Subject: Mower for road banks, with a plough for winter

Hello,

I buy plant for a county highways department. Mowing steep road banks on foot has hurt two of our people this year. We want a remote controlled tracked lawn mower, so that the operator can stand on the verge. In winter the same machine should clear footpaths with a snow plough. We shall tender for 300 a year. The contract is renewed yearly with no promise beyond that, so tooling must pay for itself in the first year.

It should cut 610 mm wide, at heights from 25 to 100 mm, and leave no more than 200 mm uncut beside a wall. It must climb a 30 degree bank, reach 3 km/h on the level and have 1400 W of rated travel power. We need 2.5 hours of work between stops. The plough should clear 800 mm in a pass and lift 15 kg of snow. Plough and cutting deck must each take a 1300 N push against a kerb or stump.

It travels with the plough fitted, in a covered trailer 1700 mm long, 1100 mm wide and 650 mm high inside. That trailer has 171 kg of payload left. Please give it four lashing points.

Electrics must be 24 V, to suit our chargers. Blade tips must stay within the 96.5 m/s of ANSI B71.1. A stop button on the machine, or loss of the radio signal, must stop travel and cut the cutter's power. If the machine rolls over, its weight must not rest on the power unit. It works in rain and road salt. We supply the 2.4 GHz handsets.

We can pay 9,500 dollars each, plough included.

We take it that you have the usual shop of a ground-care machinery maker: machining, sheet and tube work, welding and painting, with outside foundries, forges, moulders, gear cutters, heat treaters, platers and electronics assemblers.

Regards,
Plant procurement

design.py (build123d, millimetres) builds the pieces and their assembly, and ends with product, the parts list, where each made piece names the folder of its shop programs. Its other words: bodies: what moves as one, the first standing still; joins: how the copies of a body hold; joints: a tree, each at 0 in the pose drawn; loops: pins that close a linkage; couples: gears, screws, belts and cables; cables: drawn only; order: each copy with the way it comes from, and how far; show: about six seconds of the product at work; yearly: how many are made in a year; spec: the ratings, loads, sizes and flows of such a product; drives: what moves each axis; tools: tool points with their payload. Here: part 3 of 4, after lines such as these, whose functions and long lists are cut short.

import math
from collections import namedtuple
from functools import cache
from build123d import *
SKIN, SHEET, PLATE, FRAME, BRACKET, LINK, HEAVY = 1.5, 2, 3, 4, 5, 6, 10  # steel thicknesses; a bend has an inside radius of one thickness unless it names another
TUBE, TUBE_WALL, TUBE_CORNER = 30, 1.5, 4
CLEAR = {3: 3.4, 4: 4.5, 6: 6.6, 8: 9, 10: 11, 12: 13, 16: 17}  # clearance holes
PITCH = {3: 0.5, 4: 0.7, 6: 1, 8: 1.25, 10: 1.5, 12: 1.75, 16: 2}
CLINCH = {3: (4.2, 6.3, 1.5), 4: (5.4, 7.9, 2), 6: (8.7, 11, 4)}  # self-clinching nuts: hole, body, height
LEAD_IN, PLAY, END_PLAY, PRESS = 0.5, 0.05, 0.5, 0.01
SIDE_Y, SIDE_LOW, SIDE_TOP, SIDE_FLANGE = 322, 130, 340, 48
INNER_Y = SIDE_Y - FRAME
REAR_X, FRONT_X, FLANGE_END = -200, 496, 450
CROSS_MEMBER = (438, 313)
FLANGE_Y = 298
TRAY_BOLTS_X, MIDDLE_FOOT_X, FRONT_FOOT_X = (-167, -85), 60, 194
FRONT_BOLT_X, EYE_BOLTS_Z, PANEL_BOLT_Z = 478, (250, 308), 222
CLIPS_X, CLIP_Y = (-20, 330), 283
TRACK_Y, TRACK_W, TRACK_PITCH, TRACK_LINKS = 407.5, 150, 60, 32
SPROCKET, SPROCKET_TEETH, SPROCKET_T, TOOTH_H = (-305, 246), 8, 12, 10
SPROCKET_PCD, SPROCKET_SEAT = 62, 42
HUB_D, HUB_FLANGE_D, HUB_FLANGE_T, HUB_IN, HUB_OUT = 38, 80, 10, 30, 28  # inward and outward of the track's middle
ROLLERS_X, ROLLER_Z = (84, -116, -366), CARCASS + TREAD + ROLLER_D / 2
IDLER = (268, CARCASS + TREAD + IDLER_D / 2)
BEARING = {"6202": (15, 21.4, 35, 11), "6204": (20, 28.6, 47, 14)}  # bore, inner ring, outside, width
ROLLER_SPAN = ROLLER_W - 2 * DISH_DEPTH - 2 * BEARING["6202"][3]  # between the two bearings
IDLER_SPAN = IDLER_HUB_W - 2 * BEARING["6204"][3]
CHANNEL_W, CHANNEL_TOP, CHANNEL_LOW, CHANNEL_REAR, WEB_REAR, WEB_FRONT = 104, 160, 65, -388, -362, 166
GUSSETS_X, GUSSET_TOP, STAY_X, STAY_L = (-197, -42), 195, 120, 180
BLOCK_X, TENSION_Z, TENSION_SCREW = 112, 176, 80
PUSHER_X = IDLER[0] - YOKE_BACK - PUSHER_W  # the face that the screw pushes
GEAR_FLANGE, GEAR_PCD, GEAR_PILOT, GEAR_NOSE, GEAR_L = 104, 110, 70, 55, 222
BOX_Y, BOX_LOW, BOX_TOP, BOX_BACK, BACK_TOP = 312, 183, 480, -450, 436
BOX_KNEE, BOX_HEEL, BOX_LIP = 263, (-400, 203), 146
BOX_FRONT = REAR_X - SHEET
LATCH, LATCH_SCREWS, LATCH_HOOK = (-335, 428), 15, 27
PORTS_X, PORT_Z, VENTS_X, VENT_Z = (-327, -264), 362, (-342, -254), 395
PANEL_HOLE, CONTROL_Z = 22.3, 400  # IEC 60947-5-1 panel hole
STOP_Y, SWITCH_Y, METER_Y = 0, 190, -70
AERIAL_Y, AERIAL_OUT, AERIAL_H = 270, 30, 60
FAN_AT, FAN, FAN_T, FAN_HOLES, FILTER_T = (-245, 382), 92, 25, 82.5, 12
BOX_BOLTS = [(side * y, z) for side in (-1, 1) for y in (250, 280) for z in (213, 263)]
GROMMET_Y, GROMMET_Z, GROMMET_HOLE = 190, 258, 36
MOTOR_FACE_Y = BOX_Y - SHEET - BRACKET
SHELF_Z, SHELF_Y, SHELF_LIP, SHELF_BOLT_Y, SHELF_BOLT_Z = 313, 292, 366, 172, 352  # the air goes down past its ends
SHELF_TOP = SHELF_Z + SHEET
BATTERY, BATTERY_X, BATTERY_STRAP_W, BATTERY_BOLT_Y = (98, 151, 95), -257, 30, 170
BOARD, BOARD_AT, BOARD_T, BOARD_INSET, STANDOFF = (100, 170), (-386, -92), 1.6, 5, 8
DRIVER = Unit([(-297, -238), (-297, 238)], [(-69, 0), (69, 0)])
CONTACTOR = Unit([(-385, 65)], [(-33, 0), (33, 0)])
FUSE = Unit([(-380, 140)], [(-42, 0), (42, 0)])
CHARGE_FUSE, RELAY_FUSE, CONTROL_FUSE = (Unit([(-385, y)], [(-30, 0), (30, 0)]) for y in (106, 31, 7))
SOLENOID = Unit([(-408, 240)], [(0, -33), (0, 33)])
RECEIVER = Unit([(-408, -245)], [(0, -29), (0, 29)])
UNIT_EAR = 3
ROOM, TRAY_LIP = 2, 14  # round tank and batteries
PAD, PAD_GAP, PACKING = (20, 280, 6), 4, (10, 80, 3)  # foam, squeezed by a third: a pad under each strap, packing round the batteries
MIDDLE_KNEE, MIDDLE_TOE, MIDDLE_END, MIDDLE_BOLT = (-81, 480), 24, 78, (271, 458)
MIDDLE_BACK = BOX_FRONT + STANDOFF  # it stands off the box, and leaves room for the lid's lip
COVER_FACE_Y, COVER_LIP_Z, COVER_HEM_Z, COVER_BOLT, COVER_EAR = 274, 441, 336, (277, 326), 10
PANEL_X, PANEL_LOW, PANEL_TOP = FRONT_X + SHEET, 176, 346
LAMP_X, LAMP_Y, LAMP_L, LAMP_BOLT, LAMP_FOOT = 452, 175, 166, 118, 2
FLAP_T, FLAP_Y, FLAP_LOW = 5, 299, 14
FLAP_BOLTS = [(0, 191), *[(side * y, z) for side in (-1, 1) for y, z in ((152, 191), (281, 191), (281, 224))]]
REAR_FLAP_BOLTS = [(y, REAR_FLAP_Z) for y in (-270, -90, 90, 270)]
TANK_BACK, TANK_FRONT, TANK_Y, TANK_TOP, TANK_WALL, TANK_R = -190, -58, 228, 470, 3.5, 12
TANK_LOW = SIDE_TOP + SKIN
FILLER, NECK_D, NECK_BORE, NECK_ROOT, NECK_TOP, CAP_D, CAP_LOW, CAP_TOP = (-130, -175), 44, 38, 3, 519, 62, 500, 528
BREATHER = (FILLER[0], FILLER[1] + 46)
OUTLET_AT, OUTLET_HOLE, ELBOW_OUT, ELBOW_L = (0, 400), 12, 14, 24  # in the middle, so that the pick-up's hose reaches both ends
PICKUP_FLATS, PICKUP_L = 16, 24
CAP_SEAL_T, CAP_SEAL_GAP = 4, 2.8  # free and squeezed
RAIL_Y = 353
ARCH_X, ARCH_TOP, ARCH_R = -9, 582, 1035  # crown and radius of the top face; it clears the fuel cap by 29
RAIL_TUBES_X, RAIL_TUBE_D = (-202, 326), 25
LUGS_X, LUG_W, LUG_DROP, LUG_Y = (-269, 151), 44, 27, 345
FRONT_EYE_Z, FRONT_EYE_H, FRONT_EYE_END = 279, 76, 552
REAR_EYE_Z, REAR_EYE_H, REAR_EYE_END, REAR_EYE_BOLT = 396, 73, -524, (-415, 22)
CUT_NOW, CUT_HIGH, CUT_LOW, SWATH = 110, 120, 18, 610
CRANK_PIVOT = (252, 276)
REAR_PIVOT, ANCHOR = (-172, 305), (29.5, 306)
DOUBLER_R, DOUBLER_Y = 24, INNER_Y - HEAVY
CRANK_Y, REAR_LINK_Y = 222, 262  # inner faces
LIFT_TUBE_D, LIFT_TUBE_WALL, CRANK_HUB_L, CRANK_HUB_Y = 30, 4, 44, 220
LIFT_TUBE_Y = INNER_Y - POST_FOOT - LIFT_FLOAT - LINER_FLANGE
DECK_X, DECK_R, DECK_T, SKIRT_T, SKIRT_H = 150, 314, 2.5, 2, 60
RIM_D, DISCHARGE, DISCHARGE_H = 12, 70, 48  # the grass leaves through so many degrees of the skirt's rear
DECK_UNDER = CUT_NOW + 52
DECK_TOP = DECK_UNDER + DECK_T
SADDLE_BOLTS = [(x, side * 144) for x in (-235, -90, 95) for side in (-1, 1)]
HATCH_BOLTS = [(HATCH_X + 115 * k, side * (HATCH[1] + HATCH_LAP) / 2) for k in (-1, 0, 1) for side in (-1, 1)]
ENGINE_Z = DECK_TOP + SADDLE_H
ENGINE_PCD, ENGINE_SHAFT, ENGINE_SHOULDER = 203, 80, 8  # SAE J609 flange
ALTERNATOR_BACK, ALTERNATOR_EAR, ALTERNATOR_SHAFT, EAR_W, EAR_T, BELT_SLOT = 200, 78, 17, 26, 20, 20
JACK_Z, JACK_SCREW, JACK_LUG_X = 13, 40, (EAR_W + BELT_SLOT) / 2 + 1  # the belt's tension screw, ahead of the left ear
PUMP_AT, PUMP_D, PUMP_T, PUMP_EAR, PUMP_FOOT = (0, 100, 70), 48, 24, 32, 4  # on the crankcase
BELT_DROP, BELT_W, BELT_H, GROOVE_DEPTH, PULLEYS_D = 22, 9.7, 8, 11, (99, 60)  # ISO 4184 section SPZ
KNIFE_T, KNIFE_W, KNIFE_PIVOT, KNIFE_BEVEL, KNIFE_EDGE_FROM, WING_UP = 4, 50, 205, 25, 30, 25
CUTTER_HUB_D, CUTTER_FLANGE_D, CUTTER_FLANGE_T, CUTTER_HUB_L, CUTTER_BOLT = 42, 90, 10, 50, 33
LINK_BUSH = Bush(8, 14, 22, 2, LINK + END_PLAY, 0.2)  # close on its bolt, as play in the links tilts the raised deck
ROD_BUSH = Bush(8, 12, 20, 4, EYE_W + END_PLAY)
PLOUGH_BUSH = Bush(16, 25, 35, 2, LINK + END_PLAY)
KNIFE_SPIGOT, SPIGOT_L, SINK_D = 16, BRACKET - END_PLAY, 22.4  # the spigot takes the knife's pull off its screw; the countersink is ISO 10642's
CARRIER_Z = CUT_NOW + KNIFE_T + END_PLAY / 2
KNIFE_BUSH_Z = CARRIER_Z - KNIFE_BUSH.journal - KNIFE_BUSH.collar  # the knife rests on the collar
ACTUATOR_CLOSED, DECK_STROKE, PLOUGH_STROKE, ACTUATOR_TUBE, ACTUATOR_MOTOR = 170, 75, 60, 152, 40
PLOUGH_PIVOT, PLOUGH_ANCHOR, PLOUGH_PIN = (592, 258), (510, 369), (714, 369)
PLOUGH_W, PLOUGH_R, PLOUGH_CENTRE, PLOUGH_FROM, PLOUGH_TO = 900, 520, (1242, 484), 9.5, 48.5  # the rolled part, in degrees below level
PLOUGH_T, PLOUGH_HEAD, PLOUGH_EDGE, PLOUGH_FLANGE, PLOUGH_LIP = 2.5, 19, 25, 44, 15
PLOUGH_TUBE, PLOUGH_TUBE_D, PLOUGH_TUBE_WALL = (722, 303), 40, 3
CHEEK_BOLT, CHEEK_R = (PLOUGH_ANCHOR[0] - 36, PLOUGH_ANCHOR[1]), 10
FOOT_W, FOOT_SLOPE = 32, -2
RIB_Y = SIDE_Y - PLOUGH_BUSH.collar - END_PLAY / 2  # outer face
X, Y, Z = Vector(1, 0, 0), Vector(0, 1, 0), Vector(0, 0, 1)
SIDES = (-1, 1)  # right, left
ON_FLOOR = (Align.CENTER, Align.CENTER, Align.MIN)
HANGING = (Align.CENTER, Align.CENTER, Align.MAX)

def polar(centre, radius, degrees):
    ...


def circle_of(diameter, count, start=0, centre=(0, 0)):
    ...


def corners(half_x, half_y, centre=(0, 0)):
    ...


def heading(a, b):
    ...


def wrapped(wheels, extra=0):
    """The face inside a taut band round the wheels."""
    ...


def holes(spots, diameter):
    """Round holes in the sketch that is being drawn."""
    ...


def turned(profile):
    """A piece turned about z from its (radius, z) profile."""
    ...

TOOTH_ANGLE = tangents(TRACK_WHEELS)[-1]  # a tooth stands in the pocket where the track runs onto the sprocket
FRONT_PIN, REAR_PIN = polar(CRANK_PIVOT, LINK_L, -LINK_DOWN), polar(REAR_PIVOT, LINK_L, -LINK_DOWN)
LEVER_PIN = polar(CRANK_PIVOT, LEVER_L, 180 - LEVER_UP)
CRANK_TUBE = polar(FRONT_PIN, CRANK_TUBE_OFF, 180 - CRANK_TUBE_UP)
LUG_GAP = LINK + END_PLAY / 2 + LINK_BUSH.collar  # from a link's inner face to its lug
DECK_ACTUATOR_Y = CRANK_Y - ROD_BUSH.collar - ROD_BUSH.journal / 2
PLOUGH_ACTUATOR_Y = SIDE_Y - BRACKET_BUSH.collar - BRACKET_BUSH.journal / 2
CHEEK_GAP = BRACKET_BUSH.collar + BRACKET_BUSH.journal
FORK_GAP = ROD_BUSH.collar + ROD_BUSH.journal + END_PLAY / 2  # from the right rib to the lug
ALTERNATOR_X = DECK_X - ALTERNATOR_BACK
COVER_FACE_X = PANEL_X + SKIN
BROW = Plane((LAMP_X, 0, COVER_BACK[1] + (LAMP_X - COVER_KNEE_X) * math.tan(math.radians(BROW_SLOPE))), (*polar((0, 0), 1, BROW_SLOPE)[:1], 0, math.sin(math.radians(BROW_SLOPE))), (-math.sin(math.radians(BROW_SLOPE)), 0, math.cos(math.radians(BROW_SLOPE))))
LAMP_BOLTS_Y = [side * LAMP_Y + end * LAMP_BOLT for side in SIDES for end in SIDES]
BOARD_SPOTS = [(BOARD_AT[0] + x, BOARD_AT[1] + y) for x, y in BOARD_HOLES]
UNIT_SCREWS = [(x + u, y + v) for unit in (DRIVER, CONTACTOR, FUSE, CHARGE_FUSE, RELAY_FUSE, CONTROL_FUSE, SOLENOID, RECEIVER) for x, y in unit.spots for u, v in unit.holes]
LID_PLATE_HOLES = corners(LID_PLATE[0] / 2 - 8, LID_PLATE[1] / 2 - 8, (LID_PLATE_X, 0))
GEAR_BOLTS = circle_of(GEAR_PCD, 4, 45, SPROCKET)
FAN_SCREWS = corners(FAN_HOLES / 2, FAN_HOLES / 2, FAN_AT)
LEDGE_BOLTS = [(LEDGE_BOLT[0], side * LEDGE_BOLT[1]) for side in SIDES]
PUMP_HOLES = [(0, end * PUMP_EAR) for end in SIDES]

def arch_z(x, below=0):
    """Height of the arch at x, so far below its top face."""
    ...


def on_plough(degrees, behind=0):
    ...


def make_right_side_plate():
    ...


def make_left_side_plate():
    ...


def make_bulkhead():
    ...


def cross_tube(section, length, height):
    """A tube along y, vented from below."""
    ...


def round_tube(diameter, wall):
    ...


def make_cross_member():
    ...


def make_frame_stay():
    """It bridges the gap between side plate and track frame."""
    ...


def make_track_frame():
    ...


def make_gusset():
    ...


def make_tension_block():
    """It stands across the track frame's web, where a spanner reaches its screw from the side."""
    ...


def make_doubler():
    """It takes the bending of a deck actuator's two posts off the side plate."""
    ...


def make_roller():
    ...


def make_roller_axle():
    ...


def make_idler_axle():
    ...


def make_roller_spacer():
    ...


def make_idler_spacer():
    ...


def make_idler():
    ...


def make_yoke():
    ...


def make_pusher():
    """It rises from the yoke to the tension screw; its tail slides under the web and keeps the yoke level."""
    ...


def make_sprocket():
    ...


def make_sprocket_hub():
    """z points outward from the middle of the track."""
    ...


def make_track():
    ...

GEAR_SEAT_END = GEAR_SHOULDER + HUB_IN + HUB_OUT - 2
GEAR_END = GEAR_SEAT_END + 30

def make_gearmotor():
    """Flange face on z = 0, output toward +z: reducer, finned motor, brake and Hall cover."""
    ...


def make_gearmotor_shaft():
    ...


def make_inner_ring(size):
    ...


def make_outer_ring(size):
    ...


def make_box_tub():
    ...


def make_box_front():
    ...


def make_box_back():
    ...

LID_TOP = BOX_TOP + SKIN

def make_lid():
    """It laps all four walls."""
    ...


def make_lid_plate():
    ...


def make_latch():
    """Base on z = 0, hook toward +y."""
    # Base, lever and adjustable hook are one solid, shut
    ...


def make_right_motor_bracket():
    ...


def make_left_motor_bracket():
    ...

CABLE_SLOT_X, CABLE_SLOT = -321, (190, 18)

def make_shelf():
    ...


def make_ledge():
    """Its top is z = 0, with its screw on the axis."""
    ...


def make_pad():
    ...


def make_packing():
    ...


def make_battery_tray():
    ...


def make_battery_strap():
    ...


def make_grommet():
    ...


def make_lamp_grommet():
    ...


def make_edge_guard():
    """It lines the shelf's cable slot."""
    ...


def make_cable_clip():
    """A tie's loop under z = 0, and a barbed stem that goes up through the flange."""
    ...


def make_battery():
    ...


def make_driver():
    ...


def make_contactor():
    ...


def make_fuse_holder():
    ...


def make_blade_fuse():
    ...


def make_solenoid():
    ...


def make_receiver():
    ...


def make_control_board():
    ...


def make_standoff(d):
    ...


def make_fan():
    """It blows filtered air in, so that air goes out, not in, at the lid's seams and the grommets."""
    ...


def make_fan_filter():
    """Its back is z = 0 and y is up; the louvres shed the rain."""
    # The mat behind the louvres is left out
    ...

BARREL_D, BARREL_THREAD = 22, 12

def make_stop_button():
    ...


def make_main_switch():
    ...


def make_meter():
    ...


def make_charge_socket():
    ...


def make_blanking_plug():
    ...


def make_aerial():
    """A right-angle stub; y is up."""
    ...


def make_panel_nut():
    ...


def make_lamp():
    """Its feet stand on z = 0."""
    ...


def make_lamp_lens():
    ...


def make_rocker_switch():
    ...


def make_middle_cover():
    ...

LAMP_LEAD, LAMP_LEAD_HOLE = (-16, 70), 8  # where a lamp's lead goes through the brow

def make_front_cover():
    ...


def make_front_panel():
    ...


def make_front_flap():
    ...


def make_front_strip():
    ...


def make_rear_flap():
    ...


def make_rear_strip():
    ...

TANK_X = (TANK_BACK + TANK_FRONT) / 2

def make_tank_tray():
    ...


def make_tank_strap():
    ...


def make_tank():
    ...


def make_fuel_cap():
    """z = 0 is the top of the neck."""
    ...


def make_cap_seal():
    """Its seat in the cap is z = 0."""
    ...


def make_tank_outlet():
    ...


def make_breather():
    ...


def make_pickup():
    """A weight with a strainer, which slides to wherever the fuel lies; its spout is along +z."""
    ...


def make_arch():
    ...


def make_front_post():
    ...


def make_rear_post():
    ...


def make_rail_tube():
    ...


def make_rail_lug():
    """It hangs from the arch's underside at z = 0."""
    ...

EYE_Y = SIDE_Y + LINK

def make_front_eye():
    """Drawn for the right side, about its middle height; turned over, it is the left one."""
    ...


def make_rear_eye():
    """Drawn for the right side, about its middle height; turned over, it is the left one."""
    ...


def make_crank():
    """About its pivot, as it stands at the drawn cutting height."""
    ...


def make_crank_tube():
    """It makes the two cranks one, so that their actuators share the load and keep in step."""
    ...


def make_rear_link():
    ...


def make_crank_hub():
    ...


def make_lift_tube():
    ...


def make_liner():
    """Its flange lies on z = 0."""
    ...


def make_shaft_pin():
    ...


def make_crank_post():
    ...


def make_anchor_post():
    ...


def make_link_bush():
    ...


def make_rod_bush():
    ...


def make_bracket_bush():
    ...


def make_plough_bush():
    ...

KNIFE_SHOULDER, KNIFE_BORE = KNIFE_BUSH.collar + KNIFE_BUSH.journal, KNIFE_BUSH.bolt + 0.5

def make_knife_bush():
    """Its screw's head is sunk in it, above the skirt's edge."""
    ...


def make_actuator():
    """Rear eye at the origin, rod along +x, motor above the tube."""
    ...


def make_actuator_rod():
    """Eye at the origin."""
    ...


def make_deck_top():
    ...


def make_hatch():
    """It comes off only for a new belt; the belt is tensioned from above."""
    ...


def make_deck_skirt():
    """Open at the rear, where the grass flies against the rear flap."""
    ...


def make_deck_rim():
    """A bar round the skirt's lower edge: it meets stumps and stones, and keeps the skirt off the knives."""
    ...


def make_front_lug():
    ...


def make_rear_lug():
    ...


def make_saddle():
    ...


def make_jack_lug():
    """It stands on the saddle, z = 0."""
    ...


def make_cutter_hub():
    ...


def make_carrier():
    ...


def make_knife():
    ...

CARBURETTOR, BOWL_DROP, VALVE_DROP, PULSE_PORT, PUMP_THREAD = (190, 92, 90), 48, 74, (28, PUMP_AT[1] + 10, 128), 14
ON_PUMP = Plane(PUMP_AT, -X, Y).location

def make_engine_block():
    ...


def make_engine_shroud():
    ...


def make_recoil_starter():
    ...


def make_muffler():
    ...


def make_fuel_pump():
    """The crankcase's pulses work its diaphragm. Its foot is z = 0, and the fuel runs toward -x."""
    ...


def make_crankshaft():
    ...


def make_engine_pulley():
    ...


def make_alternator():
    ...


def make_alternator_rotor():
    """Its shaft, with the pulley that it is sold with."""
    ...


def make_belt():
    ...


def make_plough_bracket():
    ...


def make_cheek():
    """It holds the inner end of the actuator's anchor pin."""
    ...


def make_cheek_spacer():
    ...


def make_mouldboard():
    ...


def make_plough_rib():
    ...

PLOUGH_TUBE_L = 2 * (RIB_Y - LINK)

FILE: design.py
def make_plough_tube():
    """It takes the actuator's hold from the right rib to the left one."""
    return cross_tube(round_tube(PLOUGH_TUBE_D, PLOUGH_TUBE_WALL), PLOUGH_TUBE_L, PLOUGH_TUBE_D)


def make_plough_lug():
    """With the right rib it makes a fork for the actuator's rod."""
    with BuildPart() as piece:
        with BuildSketch(Plane.XZ):
            add(wrapped([(PLOUGH_TUBE, PLOUGH_TUBE_D / 2 - 4), (PLOUGH_PIN, 14)]))
            holes([PLOUGH_TUBE], PLOUGH_TUBE_D)
            holes([PLOUGH_PIN], CLEAR[8])
        extrude(amount=BRACKET / 2, both=True)
    return piece.part


FOOT_ROOT = polar(on_plough(PLOUGH_TO, PLOUGH_T), 1, PLOUGH_TO - 90)  # its top edge meets the mouldboard's back here


def make_plough_foot():
    with BuildPart() as piece:
        with BuildSketch():
            Rectangle(FOOT_W, PLOUGH_W, align=(Align.MAX, Align.CENTER))
        extrude(amount=-PLATE)
    return piece.part


# ======== Standard parts ========
ACROSS_FLATS = {6: 10, 8: 13, 10: 16, 12: 18, 16: 24}
HEAD_H = {6: 4, 8: 5.3, 10: 6.4, 12: 7.5, 16: 10}
NUT_H = {6: (5.2, 7), 8: (6.8, 9.2), 10: (8.4, 11.4), 12: (10.8, 14.4), 16: (14.8, 19.6)}  # hexagon; with the nylon ring

WASHERS = {"Washer M6": (6.4, 12, 1.6), "Washer M8": (8.4, 16, 1.6), "Washer M10": (10.5, 20, 2), "Washer M12": (13, 24, 2.5), "Washer M16": (17, 30, 3),
           "Wide washer M8": (8.4, 24, 2), "Thick washer M10": (10.5, 28, 4), "Thick washer M16": (17, 40, 6), "Thick washer M20": (21, 37, 4)}


def hexagon(d, height):
    flats = ACROSS_FLATS[d] / 2
    with BuildPart() as head:
        with BuildSketch():
            RegularPolygon(flats, 6, major_radius=False)
        extrude(amount=height)
        add(turned([(0, 0), (2 * flats, 0), (2 * flats, height - 0.4 * flats), (flats - 0.1, height), (0, height)]), mode=Mode.INTERSECT)
    return head.part


def shank(d, length):
    return turned([(0, 0), (d / 2, 0), (d / 2, 0.08 * d - length), (0.42 * d, -length), (0, -length)])


@cache
def make_bolt(d, length):
    with BuildPart() as piece:
        add([hexagon(d, HEAD_H[d]), shank(d, length)])
    return piece.part


@cache
def make_cap_screw(d, length):
    with BuildPart() as piece:
        add([turned([(0, 0), (6.5, 0), (6.5, d, 0.8), (0, d)]), shank(d, length)])
        with BuildSketch(Plane.XY.offset(d)):
            RegularPolygon(3, 6, major_radius=False)
        extrude(amount=-4.4, mode=Mode.SUBTRACT)
    return piece.part


@cache
def make_pan_screw(d, length):
    radius, height = {3: (2.8, 2.4), 4: (4, 3.1)}[d]
    with BuildPart() as piece:
        add([turned([(0, 0), (radius, 0), (radius, height, height / 2), (0, height)]), shank(d, length)])
        with Locations((0, 0, height)), PolarLocations(0, 2, angular_range=180):
            Box(d, d / 5, height / 2, align=HANGING, mode=Mode.SUBTRACT)
    return piece.part


def make_sunk_screw(d, length):
    """Its flat face is z = 0."""
    with BuildPart() as piece:
        add([turned([(0, 0), (SINK_D / 2, 0), (0, -SINK_D / 2)]), shank(d, length)])
        with BuildSketch():
            RegularPolygon(3, 6, major_radius=False)
        extrude(amount=-3.6, mode=Mode.SUBTRACT)
    return piece.part


def make_cup_bolt(d, length):
    radius, height, neck = {8: (10.3, 4.8, 2.7), 12: (15.3, 7, 7.5)}[d]
    with BuildPart() as piece:
        add([turned([(0, 0), (radius, 0), (radius, height - 1, d / 3), (0, height)]), shank(d, length)])
        Box(d, d, neck, align=HANGING)  # the square neck rides in the slot
    return piece.part


@cache
def make_nut(d, locking=True):
    height, overall = NUT_H[d]
    with BuildPart() as piece:
        add(hexagon(d, height))
        if locking:
            with Locations((0, 0, height)):
                Cone(0.47 * ACROSS_FLATS[d], 0.4 * ACROSS_FLATS[d], overall - height, align=ON_FLOOR)
        Hole(d / 2)
    return piece.part


@cache
def make_washer(name):
    bore, outside, thickness = WASHERS[name]
    return turned([(bore / 2, 0), (outside / 2, 0), (outside / 2, thickness), (bore / 2, thickness)])


def make_clinch_nut(d):
    hole, body, height = CLINCH[d]
    return turned([(d / 2, -0.9), (hole / 2, -0.9), (hole / 2, 0), (body / 2, 0), (body / 2, height), (d / 2, height)])


# ======== Where things go ========
def facing(point, way, x_dir=None):
    """A place whose z points that way."""
    way = Vector(way)
    return Plane(Vector(point), x_dir or (Y if abs(way.X) > 0.9 else X - way * way.X), way).location


def at(point, y):
    return (point[0], y, point[1])


def in_line(start, end, y, motor_up=True):
    """An actuator's place, with its origin at start and its rod pointing to end."""
    return Pos(at(start, y)) * Rot(0, -heading(start, end), 0) * Rot(0 if motor_up else 180, 0, 0)


def rod_place(start, end, y):
    return in_line(start, end, y) * Pos(math.dist(start, end), 0, 0)


def sprocket_place(side, y):
    u, w = polar((0, 0), 1, TOOTH_ANGLE)
    return facing(at(SPROCKET, side * y), Y * side, (u, 0, w))


def under_arch(x, y):
    return Pos(x, y, arch_z(x, TUBE)) * Rot(0, math.degrees(math.asin((x - ARCH_X) / (ARCH_R - TUBE))), 0)


HANDS = dict(zip(SIDES, ("right", "left")))
ROLLER_SPOTS = [(x, side * TRACK_Y, ROLLER_Z) for side in SIDES for x in ROLLERS_X]
IDLER_SPOTS = [at(IDLER, side * TRACK_Y) for side in SIDES]
ROLLER_BEARINGS = [facing(Vector(spot) + Y * end * ROLLER_SPAN / 2, Y * end) for spot in ROLLER_SPOTS for end in SIDES]
IDLER_BEARINGS = [facing(Vector(spot) + Y * end * IDLER_SPAN / 2, Y * end) for spot in IDLER_SPOTS for end in SIDES]
ON_ENGINE, ON_ALTERNATOR = Pos(DECK_X, 0, ENGINE_Z), Pos(ALTERNATOR_X, 0, ENGINE_Z)
LINK_ENDS = [(pin, y, side) for pin, y in ((FRONT_PIN, CRANK_Y), (REAR_PIN, REAR_LINK_Y)) for side in SIDES]
BACK_CONTROLS = [facing((BOX_BACK, y, CONTROL_Z), -X, -Y) for y in (STOP_Y, SWITCH_Y, METER_Y, AERIAL_Y)]
ON_OUTLET, ON_PICKUP = facing((TANK_FRONT, *OUTLET_AT), X), facing((*FILLER, TANK_LOW + TANK_WALL + PICKUP_FLATS / 2), Y)
JACK = ON_ALTERNATOR * Pos(JACK_LUG_X, ALTERNATOR_EAR, 0)
SIDE_PORTS = [facing((x, -BOX_Y, PORT_Z), -Y) for x in PORTS_X]
BOARD_Z, BATTERY_Z = SHELF_Z + STANDOFF, SHELF_TOP + SKIN
TRAY_PACKING = [facing((BATTERY_X + end * (BATTERY[0] / 2 + ROOM), side * BATTERY[1] / 2, SHELF_TOP + TRAY_LIP - PACKING[0] / 2), X * end, Z) for end in SIDES for side in SIDES]
STRAP_PACKING = [facing((BATTERY_X, side * (BATTERY[1] + ROOM), BATTERY_Z + BATTERY[2] / 2), Y * side) for side in SIDES]

# Screwed joints: the face under each head (or its washer), the way the head looks, and how far below that face a lock nut sits,
# or a clinch nut and the piece that carries it. Screws without a lock nut or jam nut go in with medium threadlocker, which no join names
Screwed = namedtuple("Screwed", "screw spots way body nut_at washer nut_washer clinch", defaults=("frame", None, None, None, None))
SCREWED = {
    "shelf front": Screwed("Bolt M6x8", [(BOX_FRONT - SHEET, side * SHELF_BOLT_Y, SHELF_BOLT_Z) for side in SIDES], -X, clinch=(2 * SHEET, "Box front-1")),
    "shelf back": Screwed("Bolt M6x12", [(x, y, SHELF_TOP) for x, y in LEDGE_BOLTS], Z, washer="Washer M6"),
    "box": Screwed("Bolt M10x25", [(REAR_X + FRAME, y, z) for y, z in BOX_BOLTS], X, nut_at=FRAME + SHEET + BRACKET),
    "units": Screwed("Screw M4x8", [(x, y, SHELF_TOP + UNIT_EAR) for x, y in UNIT_SCREWS], Z, clinch=(UNIT_EAR + SHEET, "Shelf-1")),
    "board": Screwed("Screw M3x6", [(x, y, BOARD_Z + BOARD_T) for x, y in BOARD_SPOTS], Z),
    "fan": Screwed("Screw M4x25", [(BOX_BACK - FILTER_T, y, z) for y, z in FAN_SCREWS], -X),
    "battery strap": Screwed("Bolt M6x12", [(BATTERY_X, side * BATTERY_BOLT_Y, BATTERY_Z + SKIN) for side in SIDES], Z, clinch=(2 * SKIN + SHEET, "Shelf-1")),
    "lid plate": Screwed("Screw M3x6", [(x, y, LID_TOP + SKIN) for x, y in LID_PLATE_HOLES], Z, clinch=(2 * SKIN, "Lid-1")),
    "front cover face": Screwed("Bolt M6x12", [(COVER_FACE_X, side * COVER_BOLT[0], COVER_BOLT[1]) for side in SIDES], X, clinch=(SKIN + SHEET, "Front panel-1")),
    "lamps": Screwed("Bolt M6x16", [BROW.from_local_coords((0, y, LAMP_FOOT)) for y in LAMP_BOLTS_Y], BROW.z_dir, nut_at=LAMP_FOOT + SKIN),
    "front flap": Screwed("Bolt M6x20", [(PANEL_X + FLAP_T + SHEET, y, z) for y, z in FLAP_BOLTS], X, nut_at=2 * SHEET + FLAP_T),
    "rear flap": Screwed("Bolt M6x20", [(BOX_HEEL[0] - FLAP_T - SHEET, y, z) for y, z in REAR_FLAP_BOLTS], -X, nut_at=2 * SHEET + FLAP_T),
    "engine": Screwed("Bolt M8x20", [(x, y, ENGINE_Z - PLATE) for x, y in circle_of(ENGINE_PCD, 3, 0, (DECK_X, 0))], -Z, "deck"),
    "fuel pump": Screwed("Bolt M6x16", [(ON_ENGINE * ON_PUMP * Pos(*spot, PUMP_FOOT)).position for spot in PUMP_HOLES], Y, "deck"),
    "alternator": Screwed("Cup bolt M8x40", [(ALTERNATOR_X, side * ALTERNATOR_EAR, ENGINE_Z - PLATE) for side in SIDES], -Z, "deck", PLATE + EAR_T, nut_washer="Washer M8"),
    "belt jack": Screwed(f"Bolt M8x{JACK_SCREW}", [(ALTERNATOR_X + EAR_W / 2 + JACK_SCREW, ALTERNATOR_EAR, ENGINE_Z + JACK_Z)], X, "deck"),
    "saddle": Screwed("Bolt M8x20", [(DECK_X + x, y, DECK_TOP + PLATE) for x, y in SADDLE_BOLTS], Z, "deck", PLATE + DECK_T),
    "hatch": Screwed("Bolt M6x12", [(DECK_X + x, y, DECK_UNDER - SHEET) for x, y in HATCH_BOLTS], -Z, "deck", clinch=(SHEET + DECK_T, "Deck top-1")),
    "carrier": Screwed("Bolt M10x16", [(DECK_X + end * CUTTER_BOLT, 0, CARRIER_Z) for end in SIDES], -Z, "cutter"),
    "cutter": Screwed("Bolt M10x30", [(DECK_X, 0, CARRIER_Z)], -Z, "cutter", washer="Thick washer M10"),
    "knives": Screwed("Sunk screw M10x30", [(DECK_X + end * KNIFE_PIVOT, 0, KNIFE_BUSH_Z) for end in SIDES], -Z, "cutter", KNIFE_SHOULDER + BRACKET, nut_washer="Thick washer M10"),
    "plough anchor": Screwed("Cap screw M8x50", [at(spot, -EYE_Y) for spot in (PLOUGH_ANCHOR, CHEEK_BOLT)], -Y),
    "plough pin": Screwed("Cap screw M8x50", [at(PLOUGH_PIN, -RIB_Y)], -Y, "plough", LINK + FORK_GAP + BRACKET, nut_washer="Washer M8"),
}
for side, hand in HANDS.items():
    out, wall, side_plate = Y * side, side * (TRACK_Y + CHANNEL_W / 2), f"{hand.title()} side plate-1"
    SCREWED |= {
        f"{hand} rollers": Screwed("Bolt M10x120", [(x, wall - side * CHANNEL_W, ROLLER_Z) for x in ROLLERS_X], -out, nut_at=CHANNEL_W),
        f"{hand} idler": Screwed("Cup bolt M12x130", [at(IDLER, wall)], out, nut_at=CHANNEL_W, washer="Thick washer M20", nut_washer="Washer M12"),
        f"{hand} tensioner": Screwed(f"Bolt M10x{TENSION_SCREW}", [(PUSHER_X - TENSION_SCREW, side * TRACK_Y, TENSION_Z)], -X),
        f"{hand} gearmotor": Screwed("Bolt M8x20", [at(spot, side * BOX_Y) for spot in GEAR_BOLTS], out),
        f"{hand} sprocket": Screwed("Bolt M8x20", [at(spot, side * (TRACK_Y + SPROCKET_T / 2 + HUB_FLANGE_T)) for spot in circle_of(SPROCKET_PCD, 4, TOOTH_ANGLE, SPROCKET)], out, f"{hand} sprocket"),
        f"{hand} shaft pin": Screwed("Bolt M12x20", [at(REAR_PIVOT, side * SIDE_Y)], out),
        f"{hand} crank post": Screwed("Bolt M12x30", [at(CRANK_PIVOT, side * SIDE_Y)], out),
        f"{hand} anchor post": Screwed("Pivot bolt M12x30", [at(ANCHOR, side * SIDE_Y)], out),
        **{f"{hand} {joint}": Screwed("Bolt M6x12", [(x, side * FLANGE_Y, SIDE_TOP + sheets * SKIN)], Z, washer=washer, clinch=(sheets * SKIN + FRAME, side_plate))
           for joint, x, sheets, washer in (("tank tray", TRAY_BOLTS_X[1], 1, None), ("tank strap", TRAY_BOLTS_X[0], 2, None), ("middle foot", MIDDLE_FOOT_X, 1, "Washer M6"), ("front foot", FRONT_FOOT_X, 1, None))},
        f"{hand} cover back": Screwed("Bolt M6x8", [(MIDDLE_BACK + SKIN, side * MIDDLE_BOLT[0], MIDDLE_BOLT[1])], X),
        f"{hand} anchor": Screwed("Bolt M8x40", [at(ANCHOR, side * (CRANK_Y - ROD_BUSH.collar - ROD_BUSH.journal))], -out, washer="Washer M8"),
        f"{hand} lever": Screwed("Cap screw M8x45", [at(LEVER_PIN, side * (CRANK_Y + LINK))], out, "cranks", LINK + ROD_BUSH.collar + ROD_BUSH.journal, nut_washer="Washer M8"),
        **{f"{hand} {end} link": Screwed("Bolt M8x30", [at(pin, side * (y - END_PLAY / 2))], -out, "deck", LINK_BUSH.journal + LINK_BUSH.collar + LINK, "Wide washer M8")
           for end, pin, y in (("front", FRONT_PIN, CRANK_Y), ("rear", REAR_PIN, REAR_LINK_Y))},
        f"{hand} panel": Screwed("Bolt M10x25", [(FRONT_BOLT_X, side * SIDE_Y, PANEL_BOLT_Z)], out, nut_at=FRAME + SHEET, washer="Washer M10"),
        f"{hand} front eye": Screwed("Bolt M10x35", [(FRONT_BOLT_X, side * (EYE_Y + BRACKET), z) for z in EYE_BOLTS_Z], out, nut_at=BRACKET + LINK + FRAME + SHEET, washer="Washer M10"),
        f"{hand} rear eye": Screwed("Bolt M8x20", [(REAR_EYE_BOLT[0], side * (BOX_Y + BRACKET), REAR_EYE_Z + end * REAR_EYE_BOLT[1]) for end in SIDES], out, nut_at=BRACKET + SHEET, washer="Washer M8"),
        f"{hand} latch": Screwed("Screw M4x8", [(LATCH[0] + end * LATCH_SCREWS, side * (BOX_Y + 2), LATCH[1]) for end in SIDES], out, clinch=(2 + SHEET, "Box tub-1")),
        f"{hand} plough pivot": Screwed("Pivot bolt M16x40", [at(PLOUGH_PIVOT, side * EYE_Y)], out, nut_at=LINK + PLOUGH_BUSH.collar + PLOUGH_BUSH.journal, nut_washer="Washer M16"),
    }

Fastener = namedtuple("Fastener", "kind name joint body way place")
FASTENERS = []


def fasten(kind, joint, body, point, way):
    FASTENERS.append(Fastener(kind, f"{kind}-{sum(f.kind == kind for f in FASTENERS) + 1}", joint, body, way, facing(point, way)))


def size_of(screw):
    return tuple(map(int, screw.rpartition("M")[2].split("x")))


for joint, (screw, spots, way, body, nut_at, washer, nut_washer, clinch) in SCREWED.items():
    for spot in map(Vector, spots):
        if clinch:
            fasten(f"Clinch nut M{size_of(screw)[0]}", clinch[1], body, spot - way * clinch[0], -way)
        if washer:
            fasten(washer, joint, body, spot, way)
        fasten(screw, joint, body, spot + way * (WASHERS[washer][2] if washer else 0), way)
        if nut_washer:
            fasten(nut_washer, joint, body, spot - way * nut_at, -way)
        if nut_at:
            fasten(f"Lock nut M{size_of(screw)[0]}", joint, body, spot - way * (nut_at + (WASHERS[nut_washer][2] if nut_washer else 0)), -way)
for side, hand in HANDS.items():
    fasten("Thick washer M16", f"{hand} shaft end", f"{hand} sprocket", at(SPROCKET, side * (TRACK_Y + HUB_OUT)), Y * side)
    fasten("Lock nut M16", f"{hand} shaft end", f"{hand} sprocket", at(SPROCKET, side * (TRACK_Y + HUB_OUT + WASHERS["Thick washer M16"][2])), Y * side)


def all_of(kind, shape):
    return [f.place * shape for f in FASTENERS if f.kind == kind]


def placed(places, shape):
    return [place * shape for place in places]


def on_shelf(unit):
    return [Pos(x, y, SHELF_TOP) for x, y in unit.spots]


if __name__ == "__main__":
    HERE = Location()
    assembly = Compound(children=[
        HERE * make_right_side_plate(),  # Right side plate-1
        HERE * make_left_side_plate(),  # Left side plate-1
        *placed([Pos(0, side * (DOUBLER_Y + HEAVY / 2), 0) for side in SIDES], make_doubler()),  # Doubler
        *placed([Pos(x, -CLIP_Y, SIDE_TOP - FRAME) for x in CLIPS_X], make_cable_clip()),  # Cable clip
        HERE * make_bulkhead(),  # Bulkhead-1
        Pos(at(CROSS_MEMBER, 0)) * make_cross_member(),  # Cross member-1
        *placed([Pos(0, side * TRACK_Y, 0) for side in SIDES], make_track_frame()),  # Track frame
        *placed([Pos(x, 0, 0) * Rot(0, 0, turn) for turn in (0, 180) for x in GUSSETS_X], make_gusset()),  # Gusset
        *placed([Pos(STAY_X, side * SIDE_Y, CHANNEL_TOP - 2 * FRAME - 2) * Rot(0, 0, turn) for side, turn in zip(SIDES, (0, 180))], make_frame_stay()),  # Frame stay
        *placed([Pos(BLOCK_X, side * TRACK_Y, 0) for side in SIDES], make_tension_block()),  # Tension block
        *placed([facing(spot, Y) for spot in ROLLER_SPOTS], make_roller()),  # Roller
        *placed([facing(spot, Y) for spot in ROLLER_SPOTS], make_roller_axle()),  # Roller axle
        *placed(ROLLER_BEARINGS, make_inner_ring("6202")),  # Roller bearing inner
        *placed(ROLLER_BEARINGS, make_outer_ring("6202")),  # Roller bearing outer
        *placed([place * Pos(0, 0, BEARING["6202"][3]) for place in ROLLER_BEARINGS], make_roller_spacer()),  # Roller spacer
        *placed([facing(spot, Y) for spot in IDLER_SPOTS], make_idler()),  # Idler
        *placed([facing(spot, Y) for spot in IDLER_SPOTS], make_idler_axle()),  # Idler axle
        *placed(IDLER_BEARINGS, make_inner_ring("6204")),  # Idler bearing inner
        *placed(IDLER_BEARINGS, make_outer_ring("6204")),  # Idler bearing outer
        *placed([place * Pos(0, 0, BEARING["6204"][3]) for place in IDLER_BEARINGS], make_idler_spacer()),  # Idler spacer
        *placed([Pos(spot) for spot in IDLER_SPOTS], make_yoke()),  # Yoke
        *placed([Pos(0, side * TRACK_Y, 0) for side in SIDES], make_pusher()),  # Pusher
        *placed([facing((BLOCK_X, side * TRACK_Y, TENSION_Z), -X) for side in SIDES], make_nut(10, False)),  # Jam nut
        *placed([facing(at(SPROCKET, side * MOTOR_FACE_Y), Y * side) for side in SIDES], make_gearmotor()),  # Gearmotor
        *placed([sprocket_place(side, MOTOR_FACE_Y) for side in SIDES], make_gearmotor_shaft()),  # Gearmotor shaft
        *placed([sprocket_place(side, TRACK_Y) for side in SIDES], make_sprocket_hub()),  # Sprocket hub
        *placed([sprocket_place(side, TRACK_Y) for side in SIDES], make_sprocket()),  # Sprocket
        *placed([Pos(0, side * TRACK_Y, 0) for side in SIDES], make_track()),  # Track
        HERE * make_box_tub(),  # Box tub-1
        HERE * make_box_front(),  # Box front-1
        HERE * make_box_back(),  # Box back-1
        *placed([Pos(x, y, SHELF_Z) for x, y in LEDGE_BOLTS], make_ledge()),  # Ledge
        *placed([facing((BOX_FRONT, side * MIDDLE_BOLT[0], MIDDLE_BOLT[1]), X) for side in SIDES], make_standoff(6)),  # Cover standoff
        HERE * make_lid(),  # Lid-1
        Pos(0, 0, LID_TOP) * make_lid_plate(),  # Lid plate-1
        *placed([facing(at(LATCH, side * BOX_Y), Y * side, X * -side) for side in SIDES], make_latch()),  # Latch
        HERE * make_right_motor_bracket(),  # Right motor bracket-1
        HERE * make_left_motor_bracket(),  # Left motor bracket-1
        HERE * make_shelf(),  # Shelf-1
        Pos(CABLE_SLOT_X, 0, SHELF_Z) * make_edge_guard(),  # Edge guard-1
        *placed([facing((BOX_FRONT, side * GROMMET_Y, GROMMET_Z), X) for side in SIDES], make_grommet()),  # Grommet
        Pos(BATTERY_X, 0, SHELF_TOP) * make_battery_tray(),  # Battery tray-1
        *placed([Pos(BATTERY_X, side * BATTERY[1] / 2, BATTERY_Z) for side in SIDES], make_battery()),  # Battery
        Pos(BATTERY_X, 0, BATTERY_Z) * make_battery_strap(),  # Battery strap-1
        *placed([Pos(BATTERY_X, 0, BATTERY_Z + BATTERY[2] + PAD_GAP), Pos(TRAY_BOLTS_X[0], 0, TANK_TOP + PAD_GAP)], make_pad()),  # Pad
        *placed(TRAY_PACKING + STRAP_PACKING, make_packing()),  # Packing
        *placed(on_shelf(DRIVER), make_driver()),  # Motor driver
        *placed(on_shelf(CONTACTOR), make_contactor()),  # Contactor
        *placed(on_shelf(FUSE), make_fuse_holder()),  # Main fuse
        *placed(on_shelf(CHARGE_FUSE), make_blade_fuse()),  # Charge fuse
        *placed(on_shelf(RELAY_FUSE), make_blade_fuse()),  # Relay fuse
        *placed(on_shelf(CONTROL_FUSE), make_blade_fuse()),  # Control fuse
        *placed(on_shelf(SOLENOID), make_solenoid()),  # Starter solenoid
        *placed(on_shelf(RECEIVER), make_receiver()),  # Receiver
        Pos(*BOARD_AT, BOARD_Z) * make_control_board(),  # Control board-1
        *placed([Pos(x, y, SHELF_Z) for x, y in BOARD_SPOTS], make_standoff(3)),  # Standoff
        facing((BOX_BACK + SHEET, *FAN_AT), X) * make_fan(),  # Fan-1
        facing((BOX_BACK, *FAN_AT), -X, -Y) * make_fan_filter(),  # Fan filter-1
        BACK_CONTROLS[0] * make_stop_button(),  # Stop button-1
        BACK_CONTROLS[1] * make_main_switch(),  # Main switch-1
        BACK_CONTROLS[2] * make_meter(),  # Meter-1
        BACK_CONTROLS[3] * make_aerial(),  # Aerial-1
        SIDE_PORTS[0] * make_blanking_plug(),  # Blanking plug-1
        SIDE_PORTS[1] * make_charge_socket(),  # Charge socket-1
        *placed([place * Pos(0, 0, -SHEET) * Rot(180, 0, 0) for place in BACK_CONTROLS + SIDE_PORTS], make_panel_nut()),  # Panel nut
        Pos(BOX_HEEL[0] - FLAP_T, 0, 0) * make_rear_flap(),  # Rear flap-1
        Pos(BOX_HEEL[0] - FLAP_T - SHEET, 0, 0) * make_rear_strip(),  # Rear strip-1
        Pos(TANK_X, 0, SIDE_TOP) * make_tank_tray(),  # Tank tray-1
        HERE * make_tank(),  # Tank-1
        Pos(TRAY_BOLTS_X[0], 0, TANK_LOW) * make_tank_strap(),  # Tank strap-1
        Pos(*FILLER, NECK_TOP) * make_fuel_cap(),  # Fuel cap-1
        Pos(*FILLER, NECK_TOP + CAP_SEAL_GAP) * make_cap_seal(),  # Cap seal-1
        ON_OUTLET * make_tank_outlet(),  # Tank outlet-1
        ON_PICKUP * make_pickup(),  # Pickup-1
        Pos(*BREATHER, TANK_TOP) * make_breather(),  # Breather-1
        HERE * make_middle_cover(),  # Middle cover-1
        HERE * make_front_cover(),  # Front cover-1
        HERE * make_front_panel(),  # Front panel-1
        Pos(PANEL_X, 0, 0) * make_front_flap(),  # Front flap-1
        Pos(PANEL_X + FLAP_T, 0, 0) * make_front_strip(),  # Front strip-1
        *placed([BROW.location * Pos(0, side * LAMP_Y, 0) for side in SIDES], make_lamp()),  # Lamp
        *placed([BROW.location * Pos(0, side * LAMP_Y, 0) for side in SIDES], make_lamp_lens()),  # Lamp lens
        *placed([BROW.location * Pos(LAMP_LEAD[0], side * LAMP_LEAD[1], -SKIN) for side in SIDES], make_lamp_grommet()),  # Lamp grommet
        BROW.location * Rot(0, 0, 90) * make_rocker_switch(),  # Light switch-1
        *placed([Pos(0, side * RAIL_Y, 0) for side in SIDES], make_arch()),  # Arch
        *placed([Pos(0, side * RAIL_Y, 0) for side in SIDES], make_front_post()),  # Front post
        *placed([Pos(0, side * RAIL_Y, 0) for side in SIDES], make_rear_post()),  # Rear post
        *placed([Pos(x, 0, arch_z(x, TUBE / 2)) for x in RAIL_TUBES_X], make_rail_tube()),  # Rail tube
        *placed([under_arch(x, side * LUG_Y) for side in SIDES for x in LUGS_X], make_rail_lug()),  # Rail lug
        *placed([Pos(0, 0, FRONT_EYE_Z) * Rot(turn, 0, 0) for turn in (0, 180)], make_front_eye()),  # Front eye
        *placed([Pos(0, 0, REAR_EYE_Z) * Rot(turn, 0, 0) for turn in (0, 180)], make_rear_eye()),  # Rear eye
        *placed([Pos(at(CRANK_PIVOT, side * (CRANK_Y + LINK / 2))) for side in SIDES], make_crank()),  # Crank
        *placed([facing(at(CRANK_PIVOT, side * CRANK_HUB_Y), Y * side) for side in SIDES], make_crank_hub()),  # Crank hub
        facing(at(CRANK_TUBE, 0), Y) * make_crank_tube(),  # Crank tube-1

        *placed([Pos(at(REAR_PIVOT, side * (REAR_LINK_Y + LINK / 2))) for side in SIDES], make_rear_link()),  # Rear link
        facing(at(REAR_PIVOT, 0), Y) * make_lift_tube(),  # Lift tube-1
        *placed([facing(at(pivot, side * y), Y * side * end) for pivot, y, end in ((CRANK_PIVOT, CRANK_HUB_Y, -1), (CRANK_PIVOT, CRANK_HUB_Y + CRANK_HUB_L, 1), (REAR_PIVOT, LIFT_TUBE_Y, 1)) for side in SIDES], make_liner()),  # Liner
        *placed([facing(at(REAR_PIVOT, side * INNER_Y), Y * -side) for side in SIDES], make_shaft_pin()),  # Shaft pin
        *placed([facing(at(CRANK_PIVOT, side * DOUBLER_Y), Y * -side) for side in SIDES], make_crank_post()),  # Crank post
        *placed([facing(at(ANCHOR, side * DOUBLER_Y), Y * -side) for side in SIDES], make_anchor_post()),  # Anchor post
        *placed([facing(at(pin, side * (y + LUG_GAP)), Y * -side) for pin, y, side in LINK_ENDS], make_link_bush()),  # Link bush
        *placed([*[facing(at(pin, side * CRANK_Y), Y * -side) for pin in (ANCHOR, LEVER_PIN) for side in SIDES], facing(at(PLOUGH_PIN, LINK - RIB_Y), Y)], make_rod_bush()),  # Rod bush
        facing(at(PLOUGH_ANCHOR, -SIDE_Y), Y) * make_bracket_bush(),  # Bracket bush-1
        facing(at(CHEEK_BOLT, -SIDE_Y), Y) * make_cheek_spacer(),  # Cheek spacer-1
        Pos(0, CHEEK_GAP + HEAVY / 2 - SIDE_Y, 0) * make_cheek(),  # Cheek-1
        *placed([in_line(ANCHOR, LEVER_PIN, side * DECK_ACTUATOR_Y, False) for side in SIDES], make_actuator()),  # Deck actuator
        *placed([rod_place(ANCHOR, LEVER_PIN, side * DECK_ACTUATOR_Y) for side in SIDES], make_actuator_rod()),  # Deck actuator rod
        in_line(PLOUGH_ANCHOR, PLOUGH_PIN, -PLOUGH_ACTUATOR_Y) * make_actuator(),  # Plough actuator-1
        rod_place(PLOUGH_ANCHOR, PLOUGH_PIN, -PLOUGH_ACTUATOR_Y) * make_actuator_rod(),  # Plough actuator rod-1
        Pos(DECK_X, 0, DECK_UNDER) * make_deck_top(),  # Deck top-1
        Pos(DECK_X, 0, DECK_UNDER - SHEET) * make_hatch(),  # Hatch-1
        Pos(DECK_X, 0, DECK_UNDER - SKIRT_H) * make_deck_skirt(),  # Deck skirt-1
        Pos(DECK_X, 0, DECK_UNDER - SKIRT_H + RIM_D / 2) * make_deck_rim(),  # Deck rim-1
        *placed([Pos(at(FRONT_PIN, side * (CRANK_Y + LUG_GAP + LINK / 2))) for side in SIDES], make_front_lug()),  # Front lug
        *placed([Pos(at(REAR_PIN, side * (REAR_LINK_Y + LUG_GAP + LINK / 2))) * Rot(0, 0, 180) for side in SIDES], make_rear_lug()),  # Rear lug
        Pos(DECK_X, 0, DECK_TOP) * make_saddle(),  # Saddle-1
        JACK * make_jack_lug(),  # Jack lug-1
        JACK * facing((HEAVY, 0, JACK_Z), X) * make_nut(8, False),  # Jack nut-1
        ON_ENGINE * make_engine_block(),  # Engine block-1
        ON_ENGINE * make_engine_shroud(),  # Engine shroud-1
        ON_ENGINE * make_recoil_starter(),  # Recoil starter-1
        ON_ENGINE * make_muffler(),  # Muffler-1
        ON_ENGINE * ON_PUMP * make_fuel_pump(),  # Fuel pump-1
        ON_ENGINE * make_crankshaft(),  # Crankshaft-1
        ON_ENGINE * make_engine_pulley(),  # Engine pulley-1
        ON_ALTERNATOR * make_alternator(),  # Alternator-1
        ON_ALTERNATOR * make_alternator_rotor(),  # Alternator rotor-1
        ON_ENGINE * Pos(0, 0, -BELT_DROP) * make_belt(),  # Belt-1
        Pos(DECK_X, 0, CARRIER_Z + BRACKET) * make_cutter_hub(),  # Cutter hub-1
        Pos(DECK_X, 0, CARRIER_Z) * make_carrier(),  # Carrier-1
        *placed([Pos(DECK_X + end * KNIFE_PIVOT, 0, KNIFE_BUSH_Z) for end in SIDES], make_knife_bush()),  # Knife bush
        *placed([Pos(DECK_X, 0, CUT_NOW) * Rot(0, 0, turn) * Pos(KNIFE_PIVOT, 0, 0) for turn in (180, 0)], make_knife()),  # Knife
        *placed([Pos(0, side * (SIDE_Y + LINK / 2), 0) for side in SIDES], make_plough_bracket()),  # Plough bracket
        *placed([facing(at(PLOUGH_PIVOT, side * SIDE_Y), Y * -side) for side in SIDES], make_plough_bush()),  # Plough bush
        HERE * make_mouldboard(),  # Mouldboard-1
        *placed([Pos(0, side * (RIB_Y - LINK / 2), 0) for side in SIDES], make_plough_rib()),  # Plough rib
        Pos(at(PLOUGH_TUBE, 0)) * make_plough_tube(),  # Plough tube-1
        Pos(0, LINK + FORK_GAP + BRACKET / 2 - RIB_Y, 0) * make_plough_lug(),  # Plough lug-1
        Pos(at(FOOT_ROOT, 0)) * Rot(0, -FOOT_SLOPE, 0) * make_plough_foot(),  # Plough foot-1
        *all_of("Screw M3x6", make_pan_screw(3, 6)),  # Screw M3x6
        *all_of("Screw M4x8", make_pan_screw(4, 8)),  # Screw M4x8
        *all_of("Screw M4x25", make_pan_screw(4, 25)),  # Screw M4x25
        *all_of("Bolt M6x8", make_bolt(6, 8)),  # Bolt M6x8
        *all_of("Bolt M6x12", make_bolt(6, 12)),  # Bolt M6x12
        *all_of("Bolt M6x16", make_bolt(6, 16)),  # Bolt M6x16
        *all_of("Bolt M6x20", make_bolt(6, 20)),  # Bolt M6x20
        *all_of("Bolt M8x20", make_bolt(8, 20)),  # Bolt M8x20
        *all_of("Bolt M8x30", make_bolt(8, 30)),  # Bolt M8x30
        *all_of("Bolt M8x40", make_bolt(8, 40)),  # Bolt M8x40
        *all_of("Cap screw M8x45", make_cap_screw(8, 45)),  # Cap screw M8x45
        *all_of("Cap screw M8x50", make_cap_screw(8, 50)),  # Cap screw M8x50
        *all_of("Cup bolt M8x40", make_cup_bolt(8, 40)),  # Cup bolt M8x40
        *all_of("Sunk screw M10x30", make_sunk_screw(10, 30)),  # Sunk screw M10x30
        *all_of("Bolt M10x16", make_bolt(10, 16)),  # Bolt M10x16
        *all_of("Bolt M10x25", make_bolt(10, 25)),  # Bolt M10x25
        *all_of("Bolt M10x30", make_bolt(10, 30)),  # Bolt M10x30
        *all_of("Bolt M10x35", make_bolt(10, 35)),  # Bolt M10x35
        *all_of("Bolt M10x80", make_bolt(10, 80)),  # Bolt M10x80
        *all_of("Bolt M10x120", make_bolt(10, 120)),  # Bolt M10x120
        *all_of("Bolt M12x20", make_bolt(12, 20)),  # Bolt M12x20
        *all_of("Bolt M12x30", make_bolt(12, 30)),  # Bolt M12x30
        *all_of("Pivot bolt M12x30", make_bolt(12, 30)),  # Pivot bolt M12x30
        *all_of("Cup bolt M12x130", make_cup_bolt(12, 130)),  # Cup bolt M12x130
        *all_of("Pivot bolt M16x40", make_bolt(16, 40)),  # Pivot bolt M16x40
        *all_of("Lock nut M6", make_nut(6)),  # Lock nut M6
        *all_of("Lock nut M8", make_nut(8)),  # Lock nut M8
        *all_of("Lock nut M10", make_nut(10)),  # Lock nut M10
        *all_of("Lock nut M12", make_nut(12)),  # Lock nut M12
        *all_of("Lock nut M16", make_nut(16)),  # Lock nut M16
        *all_of("Clinch nut M3", make_clinch_nut(3)),  # Clinch nut M3
        *all_of("Clinch nut M4", make_clinch_nut(4)),  # Clinch nut M4
        *all_of("Clinch nut M6", make_clinch_nut(6)),  # Clinch nut M6
        *all_of("Washer M6", make_washer("Washer M6")),  # Washer M6
        *all_of("Washer M8", make_washer("Washer M8")),  # Washer M8
        *all_of("Washer M10", make_washer("Washer M10")),  # Washer M10
        *all_of("Washer M12", make_washer("Washer M12")),  # Washer M12
        *all_of("Washer M16", make_washer("Washer M16")),  # Washer M16
        *all_of("Wide washer M8", make_washer("Wide washer M8")),  # Wide washer M8
        *all_of("Thick washer M10", make_washer("Thick washer M10")),  # Thick washer M10
        *all_of("Thick washer M16", make_washer("Thick washer M16")),  # Thick washer M16
        *all_of("Thick washer M20", make_washer("Thick washer M20")),  # Thick washer M20
    ])

# ======== The product ========
BLACK, RED, GOLD, ZINC = "black paint", "#d3141e paint", "#b5a55a zinc steel", "zinc steel"
STEEL, STRONG_STEEL, COVER_STEEL, BRONZE, SHAFT_STEEL = "mild steel S235", "structural steel S355", "steel DC01", "phosphor bronze", "steel C45"


def female(d, start, end, pitch=None):
    return {"male": False, "d": d, "pitch": pitch or PITCH[d], "from": list(start), "to": list(end)}


def male(d, start, end, pitch=None):
    return {**female(d, start, end, pitch), "male": True}


def made(material, finish, *names, **more):
    return {name: {"folder": name.lower().replace(" ", "_"), "material": material, "finish": finish, **more} for name in names}


def bought(what, finish, material, grams, **more):
    return {"bought": what, "finish": finish, "material": material, "grams": grams, **more}


def copies(kind, *numbers):
    return [f"{kind}-{n}" for n in numbers or (1,)]


def first(*kinds):
    return [f"{kind}-1" for kind in kinds]


def pair(*kinds):
    return [name for kind in kinds for name in copies(kind, 1, 2)]


GEARMOTOR = "brushless gear motor 24 V 700 W 3000 rpm 25:1 with Hall sensors and spring-applied brake"
ENGINE = "vertical-shaft four-stroke petrol motor 224 cc, governed to 2900 rpm without load, 3.9 kW at most, with automatic choke, 24 V fuel cut-off solenoid, spring-applied flywheel brake with 24 V 2 A release solenoid, recoil and 24 V electric start"
ALTERNATOR = "alternator 28 V 2000 W with regulator and SPZ 56 pulley"
ACTUATORS = {use: f"linear actuator 24 V 60 W 1500 N, {holds} N at rest, stroke {stroke}, with self-locking lead screw and end switches" for use, holds, stroke in (("Deck", 3000, DECK_STROKE), ("Plough", 4500, PLOUGH_STROKE))}
FUEL_CAP = "quarter-turn fuel cap 44 with one-way air inlet and closed-cell NBR seal"
LAMP = "LED light bar 24 V 18 W"
BARREL = [male(BARREL_D, (0, 0, 0), (0, 0, -BARREL_THREAD), 1.5)]
STANDARDS = {"Screw": "ISO7045", "Bolt": "ISO4017", "Pivot bolt": "ISO4017", "Cap screw": "ISO4762", "Sunk screw": "ISO10642", "Lock nut": "ISO7040", "Clinch nut": "CLINCH", "Washer": "ISO7089"}

PIECES = {
    **made(STEEL, BLACK, "Right side plate", "Left side plate", "Bulkhead", "Cross member", "Track frame", "Gusset", "Frame stay",
           "Arch", "Front post", "Rear post", "Rail tube", "Rail lug", "Front eye", "Rear eye", "Deck top", "Deck skirt", "Front lug", "Rear lug", "Hatch", "Saddle", "Plough foot", "Plough tube"),
    **made(STEEL, BLACK, "Tension block", threads=[female(10, (0, 0, TENSION_Z), (HEAVY, 0, TENSION_Z))]),
    **made(STEEL, BLACK, "Jack lug", threads=[female(8, (0, 0, JACK_Z), (HEAVY, 0, JACK_Z))]),
    **made(STEEL, RED, "Ledge", threads=[female(6, (0, 0, 0), (0, 0, -BRACKET))]),
    **made(STRONG_STEEL, BLACK, "Cheek", threads=[female(8, at(spot, -HEAVY / 2), at(spot, HEAVY / 2)) for spot in (PLOUGH_ANCHOR, CHEEK_BOLT)]),
    **made(STRONG_STEEL, "#574d46 paint", "Mouldboard"),
    **made(STRONG_STEEL, BLACK, "Doubler", "Yoke", "Pusher", "Deck rim", "Plough bracket", "Plough rib", "Plough lug"),
    **made(STRONG_STEEL, ZINC, "Carrier"),
    **made(STRONG_STEEL, RED, "Right motor bracket", "Left motor bracket"),
    **made(STRONG_STEEL, GOLD, "Sprocket", "Crank", "Rear link"),
    **made(STEEL, GOLD, "Roller", "Crank hub", "Crank tube", "Lift tube", "Front strip", "Rear strip"),
    **made(STEEL, ZINC, "Roller spacer", "Idler spacer", "Cheek spacer"),
    **made(SHAFT_STEEL, GOLD, "Sprocket hub"),
    **made(SHAFT_STEEL, ZINC, "Roller axle", "Idler axle", "Shaft pin", "Crank post", "Anchor post", "Cutter hub", "Rod bush", "Bracket bush"),
    **made(BRONZE, BRONZE, "Link bush", "Plough bush"),
    **made("alloy steel 42CrMo4", "blackened steel", "Knife", "Knife bush"),
    **made("ductile iron", BLACK, "Idler"),
    **made(COVER_STEEL, RED, "Box tub", "Box front", "Box back", "Lid", "Middle cover", "Front cover", "Front panel"),
    **made(COVER_STEEL, BLACK, "Tank tray", "Tank strap"),
    **made("galvanised steel DX51D", ZINC, "Shelf", "Battery tray", "Battery strap"),
    **made("aluminium 5052-H32", "#15265a paint", "Lid plate"),
    **made("rubber NR", "black rubber", "Front flap", "Rear flap"),
    **made("HDPE", "black plastic", "Tank"),
    **made("FR4", "green plastic", "Control board"),
    "Track": bought(f"rubber track {TRACK_W} x {TRACK_PITCH} x {TRACK_LINKS} with steel cords and core bars", "#2f343b rubber", "rubber", 8500),
    "Gearmotor": bought(GEARMOTOR, "dark grey paint", "aluminium", 6700, threads=[female(8, (*spot, 0), (*spot, -16)) for spot in circle_of(GEAR_PCD, 4, 45)]),
    "Gearmotor shaft": bought(GEARMOTOR, "steel", "steel", 720, threads=[male(16, (0, 0, GEAR_END), (0, 0, GEAR_SEAT_END))]),
    **{f"{wheel} bearing {ring}": bought(f"sealed ball bearing {size}-2RS", "steel", "steel", grams * share) for wheel, size, grams in (("Roller", "6202", 45), ("Idler", "6204", 105)) for ring, share in (("inner", 1 / 3), ("outer", 2 / 3))},
    "Engine block": bought(ENGINE, "aluminium", "aluminium", 10900, threads=[*[female(8, (*spot, 0), (*spot, 20)) for spot in circle_of(ENGINE_PCD, 3)],
                                                                             *[female(6, *[(ON_PUMP * Pos(*spot, z)).position for z in (0, -PUMP_THREAD)]) for spot in PUMP_HOLES]]),
    "Fuel pump": bought("pulse-driven diaphragm fuel pump for 6 mm hose, 0.2 bar", "dark grey plastic", "PA6", 70),
    "Engine shroud": bought(ENGINE, "black plastic", "PP", 1300),
    "Recoil starter": bought(ENGINE, BLACK, "steel", 600),
    "Muffler": bought(ENGINE, "blackened steel", "steel", 800),
    "Crankshaft": bought(ENGINE, "steel", "steel", 1200, threads=[female(10, (0, 0, -ENGINE_SHAFT), (0, 0, 32 - ENGINE_SHAFT))]),
    "Engine pulley": bought("V-belt pulley SPZ 95, bore 25 with keyway", "blackened steel", "cast iron", 750),
    "Alternator": bought(ALTERNATOR, "aluminium", "aluminium", 3900),
    "Alternator rotor": bought(ALTERNATOR, "steel", "steel", 430),
    "Belt": bought("V-belt XPZ 637", "black rubber", "rubber", 45),
    **{f"{use} actuator": bought(what, "aluminium", "aluminium", 800) for use, what in ACTUATORS.items()},
    **{f"{use} actuator rod": bought(what, "stainless steel", "stainless steel", 150) for use, what in ACTUATORS.items()},
    "Liner": bought("flanged plain bearing 20 x 23 x 21.5", "dark grey plastic", "acetal (POM)", 4),
    "Battery": bought("sealed lead-acid battery 12 V 12 Ah", "black plastic", "ABS", 3600),
    "Motor driver": bought("three-phase brushless motor driver 24 V 35 A, 90 A peak, with brake output", "black anodised aluminium", "aluminium", 450),
    "Contactor": bought("DC contactor 24 V 200 A", "black plastic", "PA6", 320),
    "Main fuse": bought("slow bolt-down fuse 125 A in its holder", "dark grey plastic", "PA6", 90),
    **{f"{use} fuse": bought(f"blade fuse {amps} A in its holder", "dark grey plastic", "PA6", 25) for use, amps in (("Charge", 7.5), ("Relay", 15), ("Control", 5))},
    "Starter solenoid": bought("starter solenoid 24 V 100 A", GOLD, "steel", 200),
    "Receiver": bought("2.4 GHz 8-channel radio receiver 5 V with fail-safe and coax socket", "black plastic", "ABS", 20),
    "Aerial": bought("2.4 GHz right-angle bulkhead aerial M22 with coax lead", "black plastic", "ABS", 35, threads=BARREL),
    "Fan": bought("fan 92 x 25 24 V 6 W", "black plastic", "PBT-GF30", 100, threads=[female(4, (*spot, 0), (*spot, FAN_T)) for spot in corners(FAN_HOLES / 2, FAN_HOLES / 2)]),
    "Fan filter": bought("louvred fan grille 92 with filter mat, IP54", "black plastic", "ABS", 55),
    "Stop button": bought("emergency stop button 22 mm 24 V 6 A, 1 NC + 1 NO", "red plastic", "PA6", 50, threads=BARREL),
